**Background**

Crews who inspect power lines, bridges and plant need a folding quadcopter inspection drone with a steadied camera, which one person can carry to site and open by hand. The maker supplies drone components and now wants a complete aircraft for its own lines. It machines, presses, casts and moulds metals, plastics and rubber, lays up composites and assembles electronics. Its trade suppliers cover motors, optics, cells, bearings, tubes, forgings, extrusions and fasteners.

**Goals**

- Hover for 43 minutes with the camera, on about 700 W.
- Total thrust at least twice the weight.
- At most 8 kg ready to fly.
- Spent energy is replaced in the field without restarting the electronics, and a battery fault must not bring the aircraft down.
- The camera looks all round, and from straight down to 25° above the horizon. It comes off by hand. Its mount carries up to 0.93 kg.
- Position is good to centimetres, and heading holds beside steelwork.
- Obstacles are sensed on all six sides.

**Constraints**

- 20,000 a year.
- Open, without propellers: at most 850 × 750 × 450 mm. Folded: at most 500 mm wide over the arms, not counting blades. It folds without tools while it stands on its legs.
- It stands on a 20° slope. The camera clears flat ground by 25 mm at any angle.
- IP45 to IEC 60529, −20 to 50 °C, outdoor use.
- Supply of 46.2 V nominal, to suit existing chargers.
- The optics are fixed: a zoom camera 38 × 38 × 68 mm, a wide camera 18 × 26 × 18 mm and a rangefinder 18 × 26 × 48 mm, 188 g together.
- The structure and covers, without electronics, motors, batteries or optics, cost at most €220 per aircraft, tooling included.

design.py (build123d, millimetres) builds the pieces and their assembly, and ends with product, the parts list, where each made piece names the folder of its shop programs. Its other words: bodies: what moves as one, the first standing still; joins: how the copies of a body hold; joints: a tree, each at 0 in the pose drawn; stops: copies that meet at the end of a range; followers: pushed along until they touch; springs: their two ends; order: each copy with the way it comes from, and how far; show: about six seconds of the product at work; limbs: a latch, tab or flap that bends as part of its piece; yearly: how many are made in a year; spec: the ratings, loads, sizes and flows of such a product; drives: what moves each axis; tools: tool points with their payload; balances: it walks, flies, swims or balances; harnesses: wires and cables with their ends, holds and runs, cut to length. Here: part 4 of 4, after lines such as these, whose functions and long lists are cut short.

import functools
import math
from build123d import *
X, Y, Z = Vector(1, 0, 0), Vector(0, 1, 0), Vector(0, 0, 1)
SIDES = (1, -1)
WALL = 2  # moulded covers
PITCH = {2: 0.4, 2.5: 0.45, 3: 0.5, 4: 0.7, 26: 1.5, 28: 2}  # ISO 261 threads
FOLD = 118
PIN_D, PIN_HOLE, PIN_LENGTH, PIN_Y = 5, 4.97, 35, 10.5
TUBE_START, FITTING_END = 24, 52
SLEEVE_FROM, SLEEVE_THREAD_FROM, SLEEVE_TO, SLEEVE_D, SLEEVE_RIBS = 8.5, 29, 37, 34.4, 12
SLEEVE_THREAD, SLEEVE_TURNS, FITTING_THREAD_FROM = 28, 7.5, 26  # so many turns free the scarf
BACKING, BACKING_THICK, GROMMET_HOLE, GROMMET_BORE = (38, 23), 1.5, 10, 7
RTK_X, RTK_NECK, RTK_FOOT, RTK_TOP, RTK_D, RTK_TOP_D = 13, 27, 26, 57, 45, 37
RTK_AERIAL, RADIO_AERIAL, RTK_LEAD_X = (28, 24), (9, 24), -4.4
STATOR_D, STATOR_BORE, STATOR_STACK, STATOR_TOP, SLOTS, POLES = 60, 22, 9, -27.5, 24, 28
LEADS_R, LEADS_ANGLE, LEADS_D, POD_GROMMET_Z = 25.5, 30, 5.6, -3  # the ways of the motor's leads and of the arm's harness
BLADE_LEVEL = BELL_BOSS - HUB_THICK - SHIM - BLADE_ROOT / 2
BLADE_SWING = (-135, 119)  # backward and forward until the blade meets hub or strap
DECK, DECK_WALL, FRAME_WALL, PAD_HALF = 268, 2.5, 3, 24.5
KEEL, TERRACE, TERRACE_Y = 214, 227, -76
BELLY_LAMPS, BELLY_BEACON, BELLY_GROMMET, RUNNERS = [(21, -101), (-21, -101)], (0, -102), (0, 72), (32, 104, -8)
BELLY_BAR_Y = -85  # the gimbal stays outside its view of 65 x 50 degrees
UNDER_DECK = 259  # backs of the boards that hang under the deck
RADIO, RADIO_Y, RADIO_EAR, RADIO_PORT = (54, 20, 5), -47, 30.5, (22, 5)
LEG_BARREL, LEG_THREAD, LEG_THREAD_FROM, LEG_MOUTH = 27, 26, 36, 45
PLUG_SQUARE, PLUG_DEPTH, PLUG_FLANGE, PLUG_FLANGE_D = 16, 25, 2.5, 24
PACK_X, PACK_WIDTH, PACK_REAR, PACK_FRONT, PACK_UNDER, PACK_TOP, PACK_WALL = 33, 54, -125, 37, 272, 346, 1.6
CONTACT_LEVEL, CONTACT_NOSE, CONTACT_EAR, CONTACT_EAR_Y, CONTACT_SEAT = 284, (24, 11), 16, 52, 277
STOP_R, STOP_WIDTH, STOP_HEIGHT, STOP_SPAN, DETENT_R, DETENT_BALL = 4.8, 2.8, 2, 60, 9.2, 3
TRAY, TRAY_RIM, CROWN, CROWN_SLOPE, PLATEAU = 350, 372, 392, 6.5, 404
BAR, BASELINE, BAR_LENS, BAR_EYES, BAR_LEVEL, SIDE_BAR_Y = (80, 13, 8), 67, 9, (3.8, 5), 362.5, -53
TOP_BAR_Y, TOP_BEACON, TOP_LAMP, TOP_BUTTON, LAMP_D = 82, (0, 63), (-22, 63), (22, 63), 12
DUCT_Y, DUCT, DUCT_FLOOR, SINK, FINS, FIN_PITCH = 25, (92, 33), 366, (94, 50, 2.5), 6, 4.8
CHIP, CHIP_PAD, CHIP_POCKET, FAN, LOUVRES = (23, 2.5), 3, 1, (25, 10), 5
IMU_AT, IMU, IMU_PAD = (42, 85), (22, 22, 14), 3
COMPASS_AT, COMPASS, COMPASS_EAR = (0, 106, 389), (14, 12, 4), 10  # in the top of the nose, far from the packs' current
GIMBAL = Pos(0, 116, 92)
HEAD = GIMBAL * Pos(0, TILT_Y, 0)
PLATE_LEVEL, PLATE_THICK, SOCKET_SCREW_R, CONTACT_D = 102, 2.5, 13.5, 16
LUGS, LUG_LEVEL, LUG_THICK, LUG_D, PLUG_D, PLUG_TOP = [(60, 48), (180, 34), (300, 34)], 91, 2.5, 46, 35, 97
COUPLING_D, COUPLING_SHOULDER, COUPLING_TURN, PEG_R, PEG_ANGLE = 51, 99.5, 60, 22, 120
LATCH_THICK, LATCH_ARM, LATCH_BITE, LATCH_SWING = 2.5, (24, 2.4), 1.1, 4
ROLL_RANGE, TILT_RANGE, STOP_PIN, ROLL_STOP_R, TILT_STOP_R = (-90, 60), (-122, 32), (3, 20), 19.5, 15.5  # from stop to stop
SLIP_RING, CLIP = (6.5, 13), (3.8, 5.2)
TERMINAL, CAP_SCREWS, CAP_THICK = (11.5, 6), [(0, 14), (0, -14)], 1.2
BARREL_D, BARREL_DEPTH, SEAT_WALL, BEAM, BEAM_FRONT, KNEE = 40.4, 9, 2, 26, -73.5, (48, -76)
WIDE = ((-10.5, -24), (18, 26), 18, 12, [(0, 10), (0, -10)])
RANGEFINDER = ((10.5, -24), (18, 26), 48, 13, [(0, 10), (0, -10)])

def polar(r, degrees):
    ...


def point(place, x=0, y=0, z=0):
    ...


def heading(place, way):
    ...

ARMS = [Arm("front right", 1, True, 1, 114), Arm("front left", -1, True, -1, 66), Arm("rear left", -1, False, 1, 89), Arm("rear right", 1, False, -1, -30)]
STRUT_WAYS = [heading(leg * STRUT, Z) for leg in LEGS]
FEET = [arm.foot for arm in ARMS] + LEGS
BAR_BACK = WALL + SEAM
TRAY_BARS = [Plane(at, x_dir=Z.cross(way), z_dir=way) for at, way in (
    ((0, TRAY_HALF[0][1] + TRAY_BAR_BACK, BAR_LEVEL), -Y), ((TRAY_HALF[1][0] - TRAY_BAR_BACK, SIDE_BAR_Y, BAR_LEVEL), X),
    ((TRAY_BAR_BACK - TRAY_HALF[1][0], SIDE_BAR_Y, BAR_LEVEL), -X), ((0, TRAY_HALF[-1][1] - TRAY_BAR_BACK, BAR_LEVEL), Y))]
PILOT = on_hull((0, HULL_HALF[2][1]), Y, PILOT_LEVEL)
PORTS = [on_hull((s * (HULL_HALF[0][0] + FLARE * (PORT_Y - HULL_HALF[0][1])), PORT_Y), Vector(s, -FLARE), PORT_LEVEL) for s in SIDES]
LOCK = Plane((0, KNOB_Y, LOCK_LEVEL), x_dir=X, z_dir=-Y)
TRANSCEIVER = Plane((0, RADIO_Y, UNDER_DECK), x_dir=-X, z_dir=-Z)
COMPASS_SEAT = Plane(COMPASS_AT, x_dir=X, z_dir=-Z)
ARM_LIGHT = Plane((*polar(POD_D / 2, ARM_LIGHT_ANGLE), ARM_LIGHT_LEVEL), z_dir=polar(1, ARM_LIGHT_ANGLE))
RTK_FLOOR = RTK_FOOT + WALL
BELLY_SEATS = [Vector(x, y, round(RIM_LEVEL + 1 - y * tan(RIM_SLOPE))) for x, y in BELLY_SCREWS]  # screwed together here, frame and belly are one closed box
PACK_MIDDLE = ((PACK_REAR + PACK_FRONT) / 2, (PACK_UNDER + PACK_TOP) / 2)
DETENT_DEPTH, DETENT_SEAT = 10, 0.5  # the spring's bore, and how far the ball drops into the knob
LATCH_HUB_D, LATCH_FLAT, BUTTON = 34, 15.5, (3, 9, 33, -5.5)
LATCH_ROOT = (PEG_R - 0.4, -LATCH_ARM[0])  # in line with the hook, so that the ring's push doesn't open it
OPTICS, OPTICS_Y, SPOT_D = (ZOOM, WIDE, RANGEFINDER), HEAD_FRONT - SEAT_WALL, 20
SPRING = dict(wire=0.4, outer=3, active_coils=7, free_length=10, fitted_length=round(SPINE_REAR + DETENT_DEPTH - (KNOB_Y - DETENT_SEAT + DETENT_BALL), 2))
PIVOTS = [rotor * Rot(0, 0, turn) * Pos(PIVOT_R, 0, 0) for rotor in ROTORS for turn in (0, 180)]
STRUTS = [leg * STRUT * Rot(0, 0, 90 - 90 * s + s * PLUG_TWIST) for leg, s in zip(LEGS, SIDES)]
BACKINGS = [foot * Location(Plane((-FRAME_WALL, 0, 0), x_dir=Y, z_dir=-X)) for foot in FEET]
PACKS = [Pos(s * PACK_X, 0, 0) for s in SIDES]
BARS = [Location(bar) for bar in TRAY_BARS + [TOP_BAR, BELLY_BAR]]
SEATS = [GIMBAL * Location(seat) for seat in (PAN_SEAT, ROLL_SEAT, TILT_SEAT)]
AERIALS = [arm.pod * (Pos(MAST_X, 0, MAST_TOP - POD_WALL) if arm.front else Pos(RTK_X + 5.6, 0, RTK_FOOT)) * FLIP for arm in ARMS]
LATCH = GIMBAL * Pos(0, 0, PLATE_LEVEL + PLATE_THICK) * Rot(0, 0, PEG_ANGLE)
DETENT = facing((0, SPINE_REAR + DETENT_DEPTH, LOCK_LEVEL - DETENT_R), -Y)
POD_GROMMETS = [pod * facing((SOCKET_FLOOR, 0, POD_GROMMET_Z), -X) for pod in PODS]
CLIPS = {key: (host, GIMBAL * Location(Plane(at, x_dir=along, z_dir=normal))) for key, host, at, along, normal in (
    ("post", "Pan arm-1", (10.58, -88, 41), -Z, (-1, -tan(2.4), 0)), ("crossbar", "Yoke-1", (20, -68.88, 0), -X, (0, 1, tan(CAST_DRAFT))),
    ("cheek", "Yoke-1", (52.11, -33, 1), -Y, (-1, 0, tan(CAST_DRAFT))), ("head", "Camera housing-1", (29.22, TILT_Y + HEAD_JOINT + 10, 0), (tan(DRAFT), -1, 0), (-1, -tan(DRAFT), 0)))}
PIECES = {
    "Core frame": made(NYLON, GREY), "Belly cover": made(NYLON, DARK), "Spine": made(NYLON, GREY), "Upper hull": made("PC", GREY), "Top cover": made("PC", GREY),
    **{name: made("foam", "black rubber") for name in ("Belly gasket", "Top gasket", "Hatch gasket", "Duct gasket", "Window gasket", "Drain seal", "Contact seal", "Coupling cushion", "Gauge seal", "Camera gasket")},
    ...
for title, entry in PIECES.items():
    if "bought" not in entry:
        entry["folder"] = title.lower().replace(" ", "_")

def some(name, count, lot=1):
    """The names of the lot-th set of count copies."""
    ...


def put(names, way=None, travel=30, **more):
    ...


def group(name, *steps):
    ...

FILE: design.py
def joint(name, kind, on, moves, at, axis, **more):
    return {"name": name, "type": kind, "on": on, "moves": moves, "at": list(at), "axis": list(axis), **more}


def stowed(arm, toward):
    """Joint values that lay an arm's two blades together, at an angle to the arm."""
    return {f"{arm.name} rotor": round(toward - 90 - arm.phase), f"{arm.name} blade 1": 80, f"{arm.name} blade 2": -80}


STOW = 18  # the folded blades are swung clear of the struts
COLLAR_OFF = 360 * (LEG_MOUTH - LEG_THREAD_FROM) / PITCH[LEG_THREAD]
BODIES, JOINS, JOINTS, STOPS, DRIVES = {"airframe": []}, [], [], [], []
FOOT_STEPS, ARM_STEPS, POD_STEPS, PROPELLER_STEPS, LEG_STEPS, PACK_STEPS = [], [], [], [], [], []
LEG_SOCKETS = ["Leg socket-1", "Left leg socket-1"]

for n, (foot, casting) in enumerate(zip(FEET, some("Arm root", 4) + LEG_SOCKETS), 1):
    out = heading(foot, X)
    FOOT_STEPS += [put(casting, out), put(f"Backing plate-{n}", path=[list(out * -3), [0, 0, -50]]),
                   put(some("Root screw with thread lock", 4, n), path=[list(out * -10), [0, 0, -50]])]
    if n <= 4:
        FOOT_STEPS += [put(f"Arm grommet-{n}", path=[list(out * -10), [0, 0, -50]])]
        JOINS += [[f"Arm grommet-{n}", f"Backing plate-{n}", "snap"]]

for n, arm in enumerate(ARMS, 1):
    out, up, pin, inward = heading(arm.axis, X), heading(arm.axis, Z), heading(arm.hinge, Z), heading(arm.hinge, Y)
    kind, m = ("Front", n) if arm.front else ("Rear", n - 2)
    tube, cover, base, fitting, root, bell = f"{kind} arm tube-{m}", f"{kind} pod cover-{m}", f"Motor base-{n}", f"Tube fitting-{n}", f"Arm root-{n}", f"Motor bell-{n}"
    blades = some("CCW propeller blade" if arm.spin > 0 else "CW propeller blade", 2, (n + 1) // 2)
    outers, inners, bushes, washers = some("Motor bearing outer", 2, n), some("Motor bearing inner", 2, n), some("Hinge bush", 2, n), some("Friction washer", 4, n)
    link, sleeve, rotor = (f"{arm.name} {what}" for what in ("arm", "sleeve", "rotor"))
    rtk = [] if arm.front else [f"RTK dish-{m}", f"RTK antenna-{m}", f"RTK cap-{m}"]
    BODIES[link] = [fitting, tube, base, cover, f"Arm grommet-{4 + n}", *rtk, *bushes, *outers, *some("Controller thermal pad", 2, n), *some("Controller screw", 4, n), *some("Pod screw", 2, n),
                    *(f"{name}-{n}" for name in ("Tube screw with thread lock", "Motor stator", "Stator winding", "Speed controller", "Radio antenna", "Arm light"))]
    BODIES[sleeve] = [f"Lock sleeve-{n}"]
    BODIES[rotor] = [bell, *inners, *washers, *(copy for name in ("Hub screw with thread lock", "Pivot wave washer", "Pivot screw with thread lock") for copy in some(name, 2, n)),
                     *(f"{name}-{n}" for name in ("Magnet ring", "Motor shaft", "Preload wave washer", "Shaft retainer", "Retainer screw with thread lock", "Propeller hub", "Hub strap"))]
    JOINS += [[tube, fitting, "glue"], [tube, base, "glue"], [f"Hinge pin-{n}", root, "press"], [f"Motor stator-{n}", base, "glue"], [f"Magnet ring-{n}", bell, "glue"],
              [f"Motor shaft-{n}", bell, "press"], [f"Arm grommet-{4 + n}", base, "snap"], [f"Arm light-{n}", base, "glue"], [f"Radio antenna-{n}", rtk[0] if rtk else cover, "glue"],
              *([bush, fitting, "press"] for bush in bushes), *([outer, base, "press"] for outer in outers), *([other, rtk[0], "glue"] for other in rtk and [cover, *rtk[1:]])]
    inboard, neighbour = 180 + STOW * math.copysign(1, heading(arm.axis, Y).dot(inward)), ARMS[4 - n]
    JOINTS += [joint(f"{arm.name} fold", "hinge", "airframe", link, point(arm.hinge, 0, PIN_Y), pin, range=[0, FOLD], holds_by=[f"Lock sleeve-{n}", root],
                     after={sleeve: 360 * SLEEVE_TURNS, **stowed(arm, inboard), **stowed(neighbour, 0)}),
               joint(sleeve, "screw", link, sleeve, point(arm.hinge, SLEEVE_THREAD_FROM), out, range=[0, 360 * (FITTING_END - SLEEVE_THREAD_FROM) / PITCH[SLEEVE_THREAD]], pitch=PITCH[SLEEVE_THREAD], comes_out=True),
               joint(rotor, "hinge", link, rotor, point(arm.pod, z=STATOR_TOP), up)]
    STOPS += [{"joint": f"{arm.name} fold", "at": angle, "between": [fitting, root]} for angle in (0, FOLD)]
    DRIVES += [{"joint": rotor, "by": [f"Motor stator-{n}", f"Magnet ring-{n}"], "rated": 0.7, "peak": 1.3, "speed": 27000}]
    for k, copy in enumerate(blades):
        BODIES[f"{arm.name} blade {k + 1}"] = [copy]
        JOINTS += [joint(f"{arm.name} blade {k + 1}", "hinge", rotor, f"{arm.name} blade {k + 1}", point(PIVOTS[2 * n - 2 + k], z=BLADE_LEVEL), up,
                         range=sorted(arm.spin * angle for angle in BLADE_SWING), holds_by=[washers[2 * k + 1], copy])]
    ARM_STEPS += [
        group(f"bell {n}", put(bell), put(f"Motor shaft-{n}", -up), put(f"Magnet ring-{n}", up)),
        group(link, put(base), put([outers[1], inners[1]], up, 45), put([outers[0], inners[0]], -up), put([f"Motor stator-{n}", f"Stator winding-{n}"], -up),
              put(f"@bell {n}", -up), put(f"Preload wave washer-{n}", up), put(f"Shaft retainer-{n}", up), put(f"Retainer screw with thread lock-{n}", up),
              put(some("Controller thermal pad", 2, n), up, 40), put(f"Speed controller-{n}", up, 40), put(some("Controller screw", 4, n), up, 40), put(f"Arm light-{n}", heading(arm.pod, ARM_LIGHT.z_dir)),
              put(f"Arm grommet-{4 + n}", -out, 40), put(tube, -out, 40), put(f"Tube screw with thread lock-{n}", -up), put(f"Lock sleeve-{n}", -out, 40), put(fitting, -out, 60), put(bushes[0], pin), put(bushes[1], -pin)),
        put(f"@{link}", out, 50), put(f"Hinge pin-{n}", pin * math.copysign(1, -pin.Z), 40)]
    fitted = [put(rtk[0]), put(rtk[1], up), put(rtk[2], up, 40), put(f"Radio antenna-{n}", -up), put(cover, -up, 50)] if rtk else [put(cover), put(f"Radio antenna-{n}", -up, 90)]
    POD_STEPS += [group(f"pod cover {n}", *fitted), put(f"@pod cover {n}", up, 40), put(some("Pod screw", 2, n), up)]
    PROPELLER_STEPS += [put(f"Propeller hub-{n}", -up), put(some("Hub screw with thread lock", 2, n), -up), put(washers[::2], -up), put(blades, -up), put(washers[1::2], -up),
                        put(some("Pivot wave washer", 2, n), -up), put(f"Hub strap-{n}", -up), put(some("Pivot screw with thread lock", 2, n), -up)]

for n, (side, down) in enumerate(zip(("right", "left"), STRUT_WAYS), 1):
    pads, (pack, leg, collar) = some("Skid pad", 2, n), (f"{side} {what}" for what in ("battery", "leg", "leg collar"))
    JOINS += [[f"Strut-{n}", f"Strut plug-{n}", "glue"], [f"Strut-{n}", f"Skid tee-{n}", "glue"], [f"Skid-{n}", f"Skid tee-{n}", "glue"], *([pad, f"Skid-{n}", "press"] for pad in pads),
              [f"Battery case-{n}", f"Battery lid-{n}", "weld"],  # by ultrasound
              *([f"Battery cells-{n}", f"Battery {half}-{n}", "glue"] for half in ("case", "lid")), [f"Gauge seal-{n}", f"Battery cells-{n}", "glue"], [f"Port socket-{n}", "Upper hull-1", "glue"]]
    LEG_STEPS += [group(leg, put(f"Skid tee-{n}"), put(f"Skid-{n}", Y, 220), put(pads[0], Y), put(pads[1], -Y), put(f"Strut-{n}", -down, 40), put(f"Leg collar-{n}", -down), put(f"Strut plug-{n}", -down, 50)),
                  put(f"@{leg}", down, 40)]
    BODIES[leg], BODIES[collar] = [f"Strut plug-{n}", f"Strut-{n}", f"Skid tee-{n}", f"Skid-{n}", *pads], [f"Leg collar-{n}"]
    JOINTS += [joint(leg, "slide", "airframe", leg, point(STRUTS[n - 1], z=LEG_MOUTH), down, range=[0, PLUG_DEPTH], comes_out=True, lifted=True, after={collar: COLLAR_OFF},
                     holds_by=[f"Leg collar-{n}", LEG_SOCKETS[n - 1]]),
               joint(collar, "screw", "airframe", collar, point(STRUTS[n - 1], z=LEG_MOUTH), down, range=[0, COLLAR_OFF], pitch=PITCH[LEG_THREAD], comes_out=True)]
    STOPS += [{"joint": leg, "at": 0, "between": [f"Strut plug-{n}", LEG_SOCKETS[n - 1]]}]
    BODIES[pack] = [f"Battery case-{n}", f"Battery lid-{n}", f"Battery cells-{n}", f"Gauge seal-{n}"]
    JOINTS += [joint(pack, "slide", "airframe", pack, point(PACKS[n - 1], 0, *PACK_MIDDLE), -Y, range=[0, PACK_FRONT - PACK_REAR], comes_out=True, after={"battery lock": -90 * SIDES[n - 1]})]
    BODIES[f"{side} port cover"] = [f"Port cover-{n}"]
    JOINTS += [joint(f"{side} port cover", "slide", "airframe", f"{side} port cover", PORTS[n - 1].origin, PORTS[n - 1].z_dir, range=[0, 20], loose=True)]
    STOPS += [{"joint": pack, "at": 0, "between": [f"Battery case-{n}", "Core frame-1"]}]
    PACK_STEPS += [group(f"cells {n}", put(f"Battery cells-{n}"), put(f"Gauge seal-{n}", -Y)),
                   group(pack, put(f"Battery case-{n}"), put(f"@cells {n}", -X, 40), put(f"Battery lid-{n}", -X, 40)), put(f"@{pack}", -Y, 180)]

STATOR_SCREWS = [some("Gimbal stator screw with thread lock", 3, n) for n in (1, 2, 3)]
PAN_MOTOR, ROLL_MOTOR, TILT_MOTOR = ([f"Gimbal motor stator-{n}", f"Gimbal motor rotor-{n}"] for n in (1, 2, 3))
OPTIC_COPIES, LENS_SEALS = ["Zoom camera-1", "Wide camera-1", "Rangefinder-1"], ["Zoom seal-1", *some("Lens seal", 2)]
BODIES.update({
    "lock knob": ["Lock knob-1"], "detent ball": ["Detent ball-1"], "locking ring": ["Locking ring-1"],
    "gimbal plug": ["Pan housing-1", "Contact disc-1", "Slip ring shaft-1", PAN_MOTOR[1], *some("Pan screw with thread lock", 3)],
    "pan arm": ["Pan arm-1", "Cable clip-1", "Slip ring body-1", "Pan cap-1", "Roll cap-1", PAN_MOTOR[0], ROLL_MOTOR[0], *STATOR_SCREWS[0], *STATOR_SCREWS[1], *some("Arm cap screw", 6)],
    "yoke": ["Yoke-1", "Cable clip-2", "Cable clip-3", "Yoke lid-1", "Tilt pivot-1", "Tilt stop pin-1", "Tilt bearing inner-1", ROLL_MOTOR[1], TILT_MOTOR[0], *STATOR_SCREWS[2], *some("Tilt cap", 2), *some("Yoke screw", 6), *some("Roll screw with thread lock", 3)],
    "camera head": ["Camera housing-1", "Cable clip-4", "Camera back-1", "Zoom camera-1", "Wide camera-1", "Rangefinder-1", "Gimbal board-1", "Tilt bearing outer-1", TILT_MOTOR[1],
                    *some("Tilt screw with thread lock", 3), *some("Camera back screw", 4), *some("Camera back washer", 4), "Camera gasket-1", "Vent membrane-2", *LENS_SEALS,
                    *some("Optics screw", 8), *some("Gimbal board screw", 3)]})
JOINTS += [
    joint("battery lock", "hinge", "airframe", "lock knob", LOCK.origin, -Y, range=[-90, 90], holds_by=["Detent ball-1", "Lock knob-1"]),
    joint("detent", "slide", "airframe", "detent ball", point(DETENT, z=SPRING["fitted_length"] + DETENT_BALL / 2), Y, range=[0, DETENT_SEAT + 0.1]),
    joint("coupling", "hinge", "airframe", "locking ring", point(GIMBAL, z=COUPLING_SHOULDER), Z, range=[0, COUPLING_TURN], after={"release button": LATCH_SWING}, holds_by=["Coupling latch-1", "Locking ring-1"]),
    joint("gimbal release", "slide", "airframe", "gimbal plug", point(GIMBAL, z=PLUG_TOP), -Z, range=[0, 10], comes_out=True, after={"coupling": COUPLING_TURN}, holds_by=["Locking ring-1", "Pan housing-1"]),
    joint("pan", "hinge", "gimbal plug", "pan arm", point(SEATS[0]), Z, range=[-320, 320]),  # the slip ring needs no stop
    joint("roll", "hinge", "pan arm", "yoke", point(SEATS[1]), Y, range=list(ROLL_RANGE)),
    joint("tilt", "hinge", "yoke", "camera head", point(SEATS[2]), X, range=list(TILT_RANGE))]
STOPS += [*({"joint": "battery lock", "at": angle, "between": ["Lock knob-1", "Spine-1"]} for angle in (-90, 90)),
          *({"joint": "coupling", "at": angle, "between": ["Locking ring-1", "Damper plate-1"]} for angle in (0, COUPLING_TURN)),
          *({"joint": "roll", "at": angle, "between": ["Yoke-1", "Pan arm-1"]} for angle in ROLL_RANGE),
          *({"joint": "tilt", "at": angle, "between": ["Camera housing-1", "Tilt stop pin-1"]} for angle in TILT_RANGE)]
DRIVES += [{"joint": name, "by": motor, "rated": 0.08, "peak": 0.12, "speed": 120} for name, motor in (("pan", PAN_MOTOR[::-1]), ("roll", ROLL_MOTOR), ("tilt", TILT_MOTOR))]
# Gaskets, cushions, membranes and clips are self-adhesive. Feet, backing plates, pod covers, the gimbal's caps and the heads of the optics' screws
# are bedded in a dispensed bead of silicone, and so are the wires in their grommets
JOINS += [["Belly gasket-1", "Core frame-1", "glue"], ["Hatch gasket-1", "Core frame-1", "glue"], ["Duct gasket-1", "Heat sink-1", "glue"], ["Coupling cushion-1", "Coupling socket-1", "glue"],
          *([copy, "Upper hull-1", "glue"] for copy in ("Top gasket-1", *some("Drain seal", 2), *some("Contact seal", 2))),
          *([gasket, bar, "glue"] for gasket, bar in zip(some("Window gasket", 6), some("Stereo camera bar", 6))),
          ["Vision processor-1", "Main board-1", "solder"], ["Fan-1", "Heat sink-1", "glue"], ["Inertial cushion-1", "Upper hull-1", "glue"],
          ["Inertial module-1", "Inertial cushion-1", "glue"], ["Pilot camera-1", "Upper hull-1", "glue"], ["Belly grommet-1", "Belly cover-1", "snap"], ["Contact block-1", "Damper plate-1", "glue"],
          ["Contact disc-1", "Pan housing-1", "glue"], ["Slip ring body-1", "Pan arm-1", "glue"], ["Slip ring shaft-1", "Contact disc-1", "solder"],
          *([f"Cable clip-{n}", host, "glue"] for n, (host, _) in enumerate(CLIPS.values(), 1)), ["Tilt pivot-1", "Yoke-1", "press"], ["Tilt stop pin-1", "Yoke-1", "press"], ["Tilt bearing outer-1", "Camera housing-1", "press"],
          *([copy, "Top cover-1", "glue"] for copy in ("Beacon-1", "Auxiliary lamp-1", "Power button-1")), *([copy, "Belly cover-1", "glue"] for copy in ("Beacon-2", "Auxiliary lamp-2", "Auxiliary lamp-3")),
          ["Vent membrane-1", "Belly cover-1", "glue"], ["Vent membrane-2", "Camera back-1", "glue"], ["Camera gasket-1", "Camera housing-1", "glue"],
          *([tether, plate, "linked"] for tether in some("Safety tether", 2) for plate in ("Gimbal bracket-1", "Damper plate-1")),
          ["Lock insert-1", "Spine-1", "press"], *([insert, "Belly cover-1", "press"] for insert in some("Bracket insert", 4)),  # knurled and pressed in hot
          *([damper, plate, "snap"] for damper in some("Damper", 4) for plate in ("Gimbal bracket-1", "Damper plate-1"))]

GIMBAL_STEPS = [
    *(group(f"optic {n}", put(copy), put(seal, Y)) for n, (copy, seal) in enumerate(zip(OPTIC_COPIES, LENS_SEALS), 1)),
    group("camera back", put("Camera back-1"), put("Vent membrane-2", Y)),
    group("camera head", put("Camera housing-1"), put("Cable clip-4", -Y), put(TILT_MOTOR, X), put(some("Tilt screw with thread lock", 3), -X, 80), put(["Tilt bearing outer-1", "Tilt bearing inner-1"], -X),
          *(put(f"@optic {n}", -Y, 100) for n in (1, 2, 3)), put(some("Optics screw", 8), Y), put("Gimbal board-1", -Y), put(some("Gimbal board screw", 3), -Y), put("Camera gasket-1", -Y)),
    # The pivot lines the head up before the tilt stator is screwed tight
    group("yoke", put("Yoke-1"), put(["Cable clip-2", "Cable clip-3"], Z), put(ROLL_MOTOR, -Y), put(some("Roll screw with thread lock", 3), Y, 100), put("@camera head", path=[[-6.8, 0, 0], [0, 80, 0]]),
          put(["Tilt pivot-1", "Tilt stop pin-1"], -X), put(STATOR_SCREWS[2], X)),
    group("gimbal", put("Pan arm-1"), put("Cable clip-1", -Y), put(PAN_MOTOR, Z), put(STATOR_SCREWS[0], -Z), put("Pan housing-1", Z), put(some("Pan screw with thread lock", 3), Z), put(["Slip ring body-1", "Slip ring shaft-1"], -Z, 40),
          put("Contact disc-1", Z), put("Pan cap-1", -Z), put(some("Arm cap screw", 3), -Z), put("@yoke", Y, 130), put(STATOR_SCREWS[1], -Y),
          put("@camera back", path=[[0, -6, 0], [0, 0, -90]]), put(some("Camera back washer", 4), -Y, 90), put(some("Camera back screw", 4), -Y, 90), put("Yoke lid-1", path=[[0, 0, 1], [0, 0, 26], [130, 0, 0]]),
          put(some("Yoke screw", 2, 3), Z), *(step for n, s in enumerate(SIDES, 1) for step in (put(f"Tilt cap-{n}", X * s), put(some("Yoke screw", 2, n), X * s))),
          put("Roll cap-1", -Y), put(some("Arm cap screw", 3, 2), -Y),
          put("Coupling cushion-1", Z), put("Coupling socket-1", Z), put("Locking ring-1", Z, turn={"at": list(point(GIMBAL)), "axis": [0, 0, 1], "angle": COUPLING_TURN}),
          put("Damper plate-1", Z), put("Coupling latch-1", Z), put(some("Coupling screw with thread lock", 3), Z), put("Contact block-1", Z))]
ORDER = [
    put("Core frame-1"), *FOOT_STEPS, put("Spine-1", Z), put(some("Spine screw", 3), -Z, 60), *ARM_STEPS,
    *(group(f"camera bar {n}", put(f"Stereo camera bar-{n}"), put(f"Window gasket-{n}", heading(bar, Z))) for n, bar in enumerate(BARS, 1)),
    group("upper hull", put("Upper hull-1"), put(some("Pack socket", 2), path=[[0, 16, 0], [0, 0, 110]]), put(some("Pack socket screw", 4), Z, 110), put("Inertial cushion-1", Z, 110), put("Inertial module-1", Z, 110),
          put("Pilot camera-1", path=[list(PILOT.z_dir * -10), [0, 0, 60]]), *(put(f"Port socket-{n}", path=[list(port.z_dir * -5), [0, 0, 70]]) for n, port in enumerate(PORTS, 1)),
          *(put(f"Port cover-{n}", port.z_dir) for n, port in enumerate(PORTS, 1)),
          *(put(f"@camera bar {n}", path=[list(bar.z_dir * -4), [0, 0, 30]]) for n, bar in enumerate(TRAY_BARS, 1)), put(some("Bar screw", 8), Z), put(some("Contact seal", 2), -Y), put(some("Drain seal", 2), Z)),
    put("Hatch gasket-1", Z), put("@upper hull", Z), put(some("Hull screw", 4) + some("Spine screw", 3, 2), Z, 110),
    put(["Power board-1", "Receiver board-1", "Video radio-1"], -Z, 70), put(some("Board screw", 8) + some("Module screw", 2), -Z, 60),
    put("Main board-1", Z), put("Vision processor-1", Z), put(some("Board screw", 14)[8:], Z), put("Processor thermal pad-1", Z), *POD_STEPS,
    group("heat sink", put("Heat sink-1"), put("Duct gasket-1", Z), put("Fan-1", Z)),
    group("top cover", put("Top cover-1"), put("@camera bar 5", -Z, 50), put(["Beacon-1", "Auxiliary lamp-1", "Power button-1"], -Z, 50), put(some("Bar screw", 2, 5), -Z, 50),
          put("Compass-1", -Z, 50), put(some("Module screw", 2, 2), -Z, 50), put("@heat sink", -Z, 40), put(some("Heat sink screw", 4), -Z)),
    put("Top gasket-1", Z), put("@top cover", Z), put(some("Cover washer", 6), Z, 50), put(some("Cover screw", 6), Z, 50),
    group("bracket", put("Gimbal bracket-1"), put(some("Damper", 4), -Z)),
    group("belly", put("Belly cover-1"), put(some("Bracket insert", 4) + ["Belly grommet-1"], -Z), put("@camera bar 6", Z, 50), put(["Beacon-2", "Auxiliary lamp-2", "Auxiliary lamp-3"], Z, 50),
          put(some("Bar screw", 2, 6), Z, 50), put("Vent membrane-1", Z, 50), put("@bracket", -Z), put(some("Bracket screw", 4), -Z)),
    put("Belly gasket-1", -Z), put("@belly", -Z, 50), put(some("Belly washer", len(BELLY_SEATS)), -Z, 70), put(some("Belly screw", len(BELLY_SEATS)), -Z, 70),
    *GIMBAL_STEPS, put("@gimbal", -Z), put(some("Safety tether", 2), in_place="threaded"),
    *LEG_STEPS, *PROPELLER_STEPS, put("Lock insert-1", -Y), put("Detent spring-1", -Y), put("Detent ball-1", -Y), *PACK_STEPS, put("Lock knob-1", -Y), put("Lock pivot-1", -Y)]


# ---------------------------------------------------------------- wiring
# Rails
#   +46V   both packs, or either alone: 15 A in a hover, 22 A at full load, 60 A for seconds. Each feeds through an ideal diode, so that a full pack can't
#          charge an empty one. In flight the controller bridges the fuller pack's diode, and both within 0.3 V (BRAKE lines): the rotors brake into the packs
#   +13V6  5 A converter on the power board: gimbal port 1.75 A at most behind a 2 A fuse, main board 1.4 A; each speed controller makes its own 12 V
#   +5V    5 A converter on the main board (the processor's four rails, cameras, lamps, fan); 2 A ones on the power and gimbal boards
# Drivers and cables
#   rotor motors and arm lights: the speed controller in each pod (Phases), fed and commanded through the arm, and reporting back on MOTOR_BUS (Arm harness)
#   pan, roll and tilt motors and their encoders: own drivers on CAN, spliced into the supply as it passes them (Gimbal feed, slip ring, Gimbal loom)
#   stereo bars, pilot camera, service ports, inertial module and compass: the main board, a lead each
#   video: screened USB pairs from the gimbal and the belly's bar to the processor, which records on its card, and from there to the radio (Video trunk, Radio link)
#   lamps, beacons and fan: low-side switches on the main and power boards (Cover lamps, Belly lamps)
#   power button: the WAKE line of both packs, whose protection boards switch the whole supply and with it the drives

def usb(name):
    return "+5V", f"{name}_D-", f"{name}_D+", "GND"


def pair(name):
    return usb(name)[1:]


def serial(name):
    return "+5V", f"{name}_TX", f"{name}_RX", "GND"


def service_port(n):
    return f"VBUS{n}", *usb(f"PORT{n}")[1:]


def throttle(n=""):
    return f"THROTTLE{n}", "GND", "MOTOR_BUS"


def pack_data(n):
    return f"SCL{n}", f"SDA{n}", "WAKE"


PHASES = ("PHASE_A", "PHASE_B", "PHASE_C")
SERVO = ("+13V6", "GND", "CANH", "CANL")
PAYLOAD = (*SERVO, *pair("GIMBAL"))
GIMBAL_PORT = ("+13V6_FUSED", *PAYLOAD[1:])
RECEIVER_LINK = serial("GNSS")
RADIO_LINK = (*serial("RADIO"), *pair("RADIO"))
TRUNK = ("+13V6", "+13V6", "GND", "GND", *SERVO[2:], *(throttle(n)[0] for n in (1, 2, 3, 4)), "MOTOR_BUS", "GND", *RECEIVER_LINK[1:3], *RADIO_LINK[1:3], "LAMP", "BEACON", "BRAKE2", "BRAKE1")
VIDEO_PAIRS = ("GIMBAL", "BELLY", "RADIO")
VIDEO_TRUNK = [net for name in VIDEO_PAIRS for net in pair(name)]
BELLY_LINK = ("+5V", "LAMP_RETURN", "+5V", "LAMP_RETURN", "+5V", "BEACON_RETURN")
COVER_LINK = ("+5V", "LAMP_RETURN", "+5V", "BEACON_RETURN", "WAKE", "GND", "+5V", "FAN_RETURN")
COLOURS = ("white", "green", "yellow", "blue", "orange", "violet", "grey")


def socket(board, ref, **more):
    return {"board": board, "ref": f"J{ref}", **more}


def end(copy, by, at, out, **more):
    return {"on": copy, "by": by, "at": list(at), "out": list(out), **more}


def dab(copy, at, along, by="glue"):
    return {"by": by, "on": copy, "at": list(at), "along": list(along)}


def grip(copy, at, along, **more):
    return {"by": copy, "at": list(at), "along": list(along), **more}


def fork(at, along):
    return {"at": list(at), "along": list(along)}


def run(*stations, frame=Location(), **more):
    """Ends, holds and free lengths in turn, with the points of the way in a frame."""
    return {"via": [list(point(frame, *item)) if isinstance(item, tuple) else item for item in stations], **more}


def wires(nets, start, finish, size="AWG28 PTFE", amps=0.2, first=1):
    colour = lambda k, net: "red" if net[0] == "+" else "black" if net == "GND" else COLOURS[k % len(COLOURS)]
    return [[net, f"{start}.{first + k}", f"{finish}.{k + 1}", f"{size} {colour(k, net)}", amps if net[0] == "+" or net.endswith(("GND", "RETURN")) else 0.01] for k, net in enumerate(nets)]


def screened(name, start, finish, first=5):
    """A 90 ohm pair in foil, whose drain wire has a pin of its own."""
    return {"kind": "2x0.05 screened twisted pair robot cable", "d": 1.5, "from": start, "to": finish,
            "cores": [[net, str(first + k), str(first + k), colour, 0.01] for k, (net, colour) in enumerate(zip(pair(name), ("white", "green", "screen")))]}


def harness(name, after, ends, runs, cores, **more):
    return {"name": name, "after": after, "ends": ends, "runs": runs, "wires": cores, **more}


def lead(name, after, plug, unit, nets, *way, cover="twisted", **more):
    """A unit's own lead with its plug."""
    return harness(name, after, {"plug": {**plug, "keyed": "label and length"}, "unit": unit}, [run("unit", *way, "plug", cover=cover)], wires(nets, "plug", "unit"), **more)


def back_of(copy, place, depth, u=0):
    return end(copy, "lead", point(place, u, 0, -depth), heading(place, -Z))


POWER_1, MAIN_1, GIMBAL_1, BOARDS_IN = "Power board-1", "Main board-1", "Gimbal board-1", "Processor thermal pad-1"
IN_BODY = dict(keyed="numbered by arm", after=BOARDS_IN)
HARNESSES = []

# Supply and phase leads are soldered, checked and lacquered before the controller goes into its cup; the tube is slid over the harness before it is bonded
for n, arm in enumerate(ARMS, 1):
    s, esc, out = arm.side, f"Speed controller-{n}", heading(arm.axis, X)
    antenna = (point(AERIALS[n - 1], z=RADIO_AERIAL[1]), heading(arm.pod, -Z)) if arm.front else (point(AERIALS[n - 1], -RADIO_AERIAL[0] / 2, 0, RADIO_AERIAL[1] - 2), -out)
    ends = {"supply": socket(esc, 1), "command": socket(esc, 2, fitted_in_place=True), "antenna": end(f"Radio antenna-{n}", "lead", *antenna),
            **{key: socket(board, ref, fitted_in_place=True, **IN_BODY) for key, board, ref in (("power", POWER_1, 2 + n), ("throttle", POWER_1, 6 + n))},
            "radio": end("Video radio-1", "U.FL", (s * RADIO_PORT[0], RADIO_Y + RADIO_PORT[1] * (1 if arm.front else -1), UNDER_DECK - RADIO[2] - 1), -Z,
                         exit=[0, 1 if arm.front else -1, 0], **IN_BODY)}
    holds = {"pod": grip(f"Arm grommet-{4 + n}", point(POD_GROMMETS[n - 1], z=-BACKING_THICK / 2), out, after=f"Arm grommet-{4 + n}"),
             "grommet": grip(f"Arm grommet-{n}", point(BACKINGS[n - 1], z=BACKING_THICK / 2), out, after=f"Hinge pin-{n}")}
    runs = [run("supply", 29, (-14, 0, -6), "pod", frame=arm.pod), run("command", 20, (-20, 5, -4), "pod", frame=arm.pod),
            run("pod", 340 if arm.front else 330, *((arm.length - 55 - 22 * k, *polar(6, 90 * k)) for k in range(9)), (0, -1, 0), (-12, -1, 0), "grommet", frame=arm.hinge, cover="braid")]
    cables = [{"kind": "coax", "d": 1.13, "from": "antenna", "to": "radio"}]
    if arm.front:
        holds["fork"] = fork((s * 28, 78, 237), (0, 1, 0.3))
        runs += [run("antenna", 110, (21, 0, 24), (20, -6, 4), (10, -17, -5), (-4, -12, -2), (-16, -4, 0), "pod", frame=arm.pod), run("grommet", 44, (s * 34, 97, 241), "fork"),
                 run("fork", 42, (s * 25, 54, 229), "power"), run("fork", 50, (s * 15, 52, 240), "throttle"), run("fork", 130, (s * 32, 44, 238), (s * 33, 0, 240), (s * 28, -26, 248), "radio")]
    else:
        ends.update(dome=end(f"RTK antenna-{n - 2}", "lead", point(arm.pod, RTK_X + RTK_LEAD_X, 0, RTK_FLOOR), heading(arm.pod, -Z)), rtk=socket("Receiver board-1", n - 2, exit=[-1, 0, 0], **IN_BODY))
        cables += [{"kind": "coax", "d": 1.13, "from": "dome", "to": "rtk"}]
        holds.update(fork=fork((s * 27, -93, 247), (-s * 0.5, 1, -0.3)), aerials=fork(point(arm.pod, -15, 0, 1), heading(arm.pod, (1, 0, 0.4))))
        runs += [run("antenna", 62, (5, 3, 2), (5, 16, -5), (-3, 17, -4), (-6, 6, 3), "aerials", frame=arm.pod), run("aerials", 15, "pod"),
                 run("dome", 80, (9, -3, 12), (10, -14, -5), (1, -20, -7), (-6, -8, 1), "aerials", frame=arm.pod), run("grommet", 22, "fork"),
                 run("fork", 95, (s * 24, -60, 238), (s * 24, -22, 229), "power"), run("fork", 90, (s * 18, -55, 243), (s * 13, -20, 242), "throttle"),
                 run("fork", 46, (s * 20, -76, 248), "radio"), run("fork", *([65, (20, -82, 244), (4, -80, 248), (2, -89, 254)] if s > 0 else [70, (-20, -80, 243), (-28, -74, 246), (-32, -83, 252), (-22, -90, 255)]), "rtk")]
    cores = [["+46V", "power.2", "supply.2", "AWG16 silicone red", 5.5], ["GND", "power.1", "supply.1", "AWG16 silicone black", 5.5],
             [f"THROTTLE{n}>THROTTLE", "throttle.1", "command.1", "AWG28 silicone white", 0.01], ["GND", "throttle.2", "command.2", "AWG28 silicone black", 0.01],
             ["MOTOR_BUS", "throttle.3", "command.3", "AWG28 silicone yellow", 0.01]]
    coils = end(f"Stator winding-{n}", "lead", point(arm.pod, *polar(LEADS_R, LEADS_ANGLE), STATOR_TOP + 1.8), heading(arm.pod, Z))
    HARNESSES += [harness(f"Arm harness {n}", f"Controller thermal pad-{2 * n}", ends, runs, cores, holds=holds, cables=cables),
                  harness(f"Phases {n}", f"Controller thermal pad-{2 * n}", {"bridge": socket(esc, 3), "coils": coils}, [run("coils", 58, (21.5, 12.5, -12), (18, 9, 0), (17, 3, 4), (18, -1, -3), "bridge", frame=arm.pod, cover="braid")],
                          [[net, f"bridge.{k}", f"coils.{k}", f"AWG18 PTFE {COLOURS[k]}", 9.5] for k, net in enumerate(PHASES, 1)])]

for n, s in enumerate(SIDES, 1):
    back = PACK_FRONT + 20
    HARNESSES += [
        harness(f"Pack lead {n}", "Board screw-1", {"plug": socket(POWER_1, n, keyed="either pack fits either socket"), "pack": end(f"Pack socket-{n}", "lead", (s * (PACK_X - 6), back, CONTACT_LEVEL), Y)},
                [run("pack", 95, (s * 26, 72, 287), (s * 25, 82, 298), (s * 21, 78, 311), (s * 18, 71, 304), "plug")],
                [[f"PACK{n}", "plug.2", "pack.1", "AWG14 silicone red", 22], ["GND", "plug.1", "pack.2", "AWG14 silicone black", 22]]),
        lead(f"Pack data {n}", BOARDS_IN, socket(MAIN_1, 10 + n), end(f"Pack socket-{n}", "lead", (s * (PACK_X + 7), back, CONTACT_LEVEL), Y), pack_data(n), 95, (s * 41, 65, 295), (s * 42, 58, 352)),
        lead(f"Service port {n}", BOARDS_IN, socket(MAIN_1, 8 + n), back_of(f"Port socket-{n}", PORTS[n - 1], WALL + 9), service_port(n), 55, (s * 40, 80, 330), (s * 41, 73, 353)),
        lead(f"Side cameras {n}", BOARDS_IN, socket(MAIN_1, 2 + n), back_of(f"Stereo camera bar-{1 + n}", BARS[n], BAR[2]), usb(("RIGHT", "LEFT")[n - 1]), 30, (s * 33, SIDE_BAR_Y, 368), (s * 27, SIDE_BAR_Y, 373))]

FAN_LEAD = DUCT_FLOOR + 3.2
COVER_ITEMS = {**{key: end(copy, "solder", (*at, PLATEAU - 6), -Z, row=list(X), pitch=2) for key, copy, at in (
                   ("lamp", "Auxiliary lamp-1", TOP_LAMP), ("beacon", "Beacon-1", TOP_BEACON), ("button", "Power button-1", TOP_BUTTON))},
               "fan": end("Fan-1", "lead", (0, DUCT_Y + FAN[0] / 2, FAN_LEAD), Y)}
BELLY_ITEMS = {key: end(copy, "lead", (x, y, TERRACE + WALL + 4), Z) for key, copy, (x, y) in zip(("right", "left", "beacon"), ("Auxiliary lamp-2", "Auxiliary lamp-3", "Beacon-2"), BELLY_LAMPS + [BELLY_BEACON])}
# where each motor's wires are spliced into the loom
SPLICES = {f"{key} splice": end(host, "splice", point(GIMBAL, *at), along, along=list(along), body=body, pitch=1.3) for key, host, body, at, along in (
    ("pan", "Pan arm-1", "pan arm", (1, -36, 66.5), -Y), ("roll", "Pan arm-1", "pan arm", (6, -84, 55), -Z), ("tilt", "Yoke-1", "yoke", (40, -52, 0), Vector(1, 1).normalized()))}
MOTOR_PLUGS = {key: end(f"Gimbal motor stator-{n}", "JST SH 4", point(seat, TERMINAL[0] + 2, TERMINAL[1], -4.4), heading(seat, X), row=list(heading(seat, Y)), keyed="by length",
                        after="Contact disc-1" if n == 1 else "@yoke")
               for n, (key, seat) in enumerate(zip(("pan", "roll", "tilt"), SEATS), 1)}


def fanned(nets, start, items, **more):
    """Wires from one plug to several units, each on the next pins."""
    count = len(nets) // len(items)
    return [wire for k, key in enumerate(items) for wire in wires(nets[k * count:(k + 1) * count], start, key, first=k * count + 1, **more)]


def optic_lead(name, ref, nets, at, out, *way):
    return lead(f"{name} lead", "Gimbal board screw-1", socket(GIMBAL_1, ref), end(f"{name}-1", "lead", point(HEAD, *at), out), nets, *run(*way, frame=HEAD)["via"])


HARNESSES += [
    lead("Aft cameras", BOARDS_IN, socket(MAIN_1, 2), back_of("Stereo camera bar-1", BARS[0], BAR[2]), usb("AFT"), 26),
    lead("Front cameras", BOARDS_IN, socket(MAIN_1, 5), back_of("Stereo camera bar-4", BARS[3], BAR[2]), usb("FRONT"), 35),
    lead("Pilot camera lead", BOARDS_IN, socket(MAIN_1, 7), end("Pilot camera-1", "lead", point(PILOT, -11, 0, -10), X), usb("PILOT"), 45, (20, 102, 340), (18, 96, 357)),
    lead("Inertial lead", BOARDS_IN, socket(MAIN_1, 8), end("Inertial module-1", "lead", (*IMU_AT, DECK + WALL + IMU_PAD + IMU[2]), Z), serial("IMU"), 90, (43, 72, 312), (43, 65, 352)),
    lead("Compass lead", BOARDS_IN, socket(MAIN_1, 14), end("Compass-1", "lead", point(COMPASS_SEAT, 0, 0, COMPASS[2]), -Z), serial("COMPASS"), 115, (-8, 110, 376), (-36, 108, 372), (-50, 90, 366), (-46, 66, 362)),
    lead("Receiver link", BOARDS_IN, socket(POWER_1, 13), socket("Receiver board-1", 3), RECEIVER_LINK, 48, (14, -36, 238), (12, -56, 238)),
    harness("Radio link", BOARDS_IN, {"plug": socket(POWER_1, 16), "radio": end("Video radio-1", "lead", point(TRANSCEIVER, 0, -RADIO[1] / 2 + 3, RADIO[2] + 5), -Z)},
            [run("radio", 46, (2, -50, 231), (2, -34, 231), "plug")], wires(RADIO_LINK[:4], "plug", "radio", amps=0.5), cables=[screened("RADIO", "plug", "radio")]),
    lead("Top cameras", BOARDS_IN, socket(MAIN_1, 6), back_of("Stereo camera bar-5", BARS[4], BAR[2]), usb("TOP"), 95, (2, 90, 384), (18, 104, 378), (34, 92, 376), (26, 72, 376)),
    lead("Belly cameras", BOARDS_IN, socket(POWER_1, 15), end("Stereo camera bar-6", "lead", (6, BELLY_BAR_Y + BAR[1] / 2, TERRACE + BAR_BACK + BAR[2] / 2), Y), usb("BELLY"), 105, (7, -68, 232), (10, -44, 230), (12, -22, 221), (2, -12, 232)),
    harness("Trunk", BOARDS_IN, {"power": socket(POWER_1, 11), "main": socket(MAIN_1, 1)}, [run("power", 65, (0, 95, 262), (-4, 98, 276), "wall", 75, (-17, 104, 335), (-14, 98, 357), "main")],
            wires(TRUNK, "power", "main", "AWG28 PTFE", 0.7), holds={"wall": dab("Upper hull-1", (-14, 108.3, 305), Z, "tape")}),
    harness("Video trunk", "Board screw-1", {"power": socket(POWER_1, 17), "main": socket(MAIN_1, 15, after=BOARDS_IN)},
            [run("power", 80, (0, 76, 288), (-20, 96, 300), "wall", 110, (-26, 104, 350), (-22, 96, 378), (-14, 78, 386), "main")], [],
            cables=[screened(name, "power", "main", 1 + 3 * k) for k, name in enumerate(VIDEO_PAIRS)], holds={"wall": dab("Upper hull-1", (-26, 108.8, 322), Z, "tape")}),

    harness("Cover lamps", "@heat sink", {"plug": socket(MAIN_1, 13), **COVER_ITEMS},
            [run("plug", 80, (-18, 58, 374), (-38, 72, 374), (-28, 94, 378), "fork"), *(run("fork", length, key) for key, length in zip(COVER_ITEMS, (28, 23, 45))), run("fork", 50, "notch", 4, "fan")],
            fanned(COVER_LINK, "plug", COVER_ITEMS), holds={"fork": dab("Stereo camera bar-5", (-7, TOP_BAR_Y - 2, PLATEAU - BAR_BACK - BAR[2] - 1.8), -Y, "tape"),
                                                            "notch": dab("Top cover-1", (0, DUCT_Y + DUCT[1] / 2, FAN_LEAD), -Y)}),  # silicone, which seals the duct's notch
    harness("Belly lamps", "Beacon-2", {"plug": socket(POWER_1, 14, keyed="label and length"), **BELLY_ITEMS},
            [run("plug", 85, (-12, -24, 238), (-16, -12, 224), (-16, -34, 230), (-16, -50, 232), "fork"),
             *(run("fork", length, (x, -80, 242), (x, -93, 243), key) for key, length, x in zip(BELLY_ITEMS, (66, 50, 54), (2, -18, -8)))],
            fanned(BELLY_LINK, "plug", BELLY_ITEMS), holds={"fork": fork((-14, -64, 234), -Y)}),
    harness("Gimbal feed", "Bracket screw-1", {"plug": socket(POWER_1, 12, fitted_in_place=True),
                                               "port": end("Contact block-1", "solder", point(GIMBAL, 0, -CONTACT_D / 2 - 2, PLATE_LEVEL + 7.5), -Y, row=list(X), pitch=1.3, after="@gimbal")},
            [run("plug", 78, (2, 62, 236), (15, 76, 234), (4, 90, 236), (-3, 79, 232), "grommet"), run("grommet", 44, (0, 77, 203), (0, 90, 200), "port", cover="braid")],
            wires(GIMBAL_PORT[:4], "plug", "port", "AWG26 PTFE", 1.75), cables=[screened("GIMBAL", "plug", "port")],
            holds={"grommet": {"by": "Belly grommet-1", "at": [*BELLY_GROMMET, KEEL + WALL / 2], "along": [0, 0, 1]}}),
    # Only four wires and the pair twist in the hollow shafts, in braid; they are clipped with each axis in the middle of its range
    harness("Gimbal loom", "Contact disc-1", {"ring": end("Slip ring body-1", "lead", point(SEATS[0], z=-SEAT_WALL - 0.5), -Z), **MOTOR_PLUGS, **SPLICES,
                                              "board": socket(GIMBAL_1, 1, fitted_in_place=True, after="@yoke")},
            [run(*way, frame=GIMBAL, **({"cover": "braid"} if way[0] in CLIPS or way[-1] == "post" else {})) for way in (
                ("ring", 40, (0, -4, 65.5), (0, -16, 66), "pan splice"), ("pan", 25, "pan splice"), ("pan splice", 57, (2, -60, 67), (4, -73, 66.5), "roll splice"),
                ("roll", 45, "roll splice"), ("roll splice", 16, "post"),
                ("post", 90, (1, -90.5, 18), (0, -92.5, 8), (0, -90, 1), (0, -84, 0), (0, -71, 0), (5, -64, 0), "crossbar"),
                ("crossbar", 27, (31, -61, 0), "tilt splice"), ("tilt splice", 24, (48.5, -42, 0), "cheek"), ("tilt", 38, "cheek"),
                ("cheek", 98, (50.5, -5, 0), (51.5, 8, 0), (49, 13, 0), (44, 14, 0), (30, 14, 0), (23.5, 8, 0), "head"),
                ("head", 38, (25, -22, 2), (18, -26, 3), "board"))],
            [*(wire for start, finish, size, amps in (("ring", "pan splice", "AWG26 PTFE", 1.75), ("pan splice", "roll splice", "AWG26 PTFE", 1.3), ("roll splice", "tilt splice", "AWG28 PTFE", 0.9),
                                                      ("tilt splice", "board", "AWG28 PTFE", 0.45), *((f"{key} splice", key, "AWG28 PTFE", 0.45) for key in MOTOR_PLUGS))
               for wire in wires(SERVO, start, finish, size, amps))], cables=[screened("GIMBAL", "ring", "board")],
            holds={key: grip(f"Cable clip-{n}", point(place, z=CLIP[1] / 2), heading(place, X)) for n, (key, (_, place)) in enumerate(CLIPS.items(), 1)}),
    optic_lead("Zoom camera", 2, usb("ZOOM"), (0, -17, -9), -Z, 45, (0, -20, -28), (0, -29, -35)),
    optic_lead("Wide camera", 3, usb("WIDE"), (WIDE[0][0], OPTICS_Y - WIDE[2], -30), -Y, 65, (WIDE[0][0], -29, -35)),
    optic_lead("Rangefinder", 4, serial("RANGE"), (RANGEFINDER[0][0], OPTICS_Y - RANGEFINDER[2], -30), -Y, 35, (RANGEFINDER[0][0], -29, -35))]


def flying(turns, **gimbal):
    return {"move": {**{f"{arm.name} rotor": arm.spin * 360 * turns for arm in ARMS}, **gimbal}, "seconds": 1.5, "steady": True}


product = {
    "name": "Folding inspection quadcopter drone with gimbal camera",
    "yearly": 20000,
    "pieces": PIECES, "bodies": BODIES, "joins": JOINS, "joints": JOINTS, "stops": STOPS, "drives": DRIVES, "order": ORDER, "harnesses": HARNESSES,
    "followers": [{"joint": "detent", "between": ["Detent ball-1", "Lock knob-1"], "toward": -1}],
    "limbs": [{"name": "release button", "of": "Coupling latch-1", "box": [[LATCH_HUB_D / 2 + 0.5, LATCH_ROOT[1], -1], [2 * PEG_R, 10, LATCH_THICK + 1]],
               "at": list(point(LATCH, *LATCH_ROOT)), "axis": [0, 0, 1], "range": [0, LATCH_SWING]}],
    "springs": [{"copy": "Detent spring-1", "from": ["airframe", list(point(DETENT))], "to": ["detent ball", list(point(DETENT, z=SPRING["fitted_length"]))]}],
    "tools": [{"on": "Damper plate-1", "at": list(point(HEAD, z=PLATE_LEVEL)), "payload_kg": 0.93}],
    "balances": True,
    "show": [flying(2, pan=50, tilt=-45, roll=12), flying(4, pan=-60, tilt=-90, roll=-12), flying(6, pan=-170, tilt=-20, roll=0), flying(8, pan=0, tilt=0)],
    "spec": {"grams": 6980, "volts": 46.2, "watts": 700, "ip": 45, "run_hours": 0.72, "celsius": [-20, 50], "rpm": 2900, "use": "outdoor"},
}
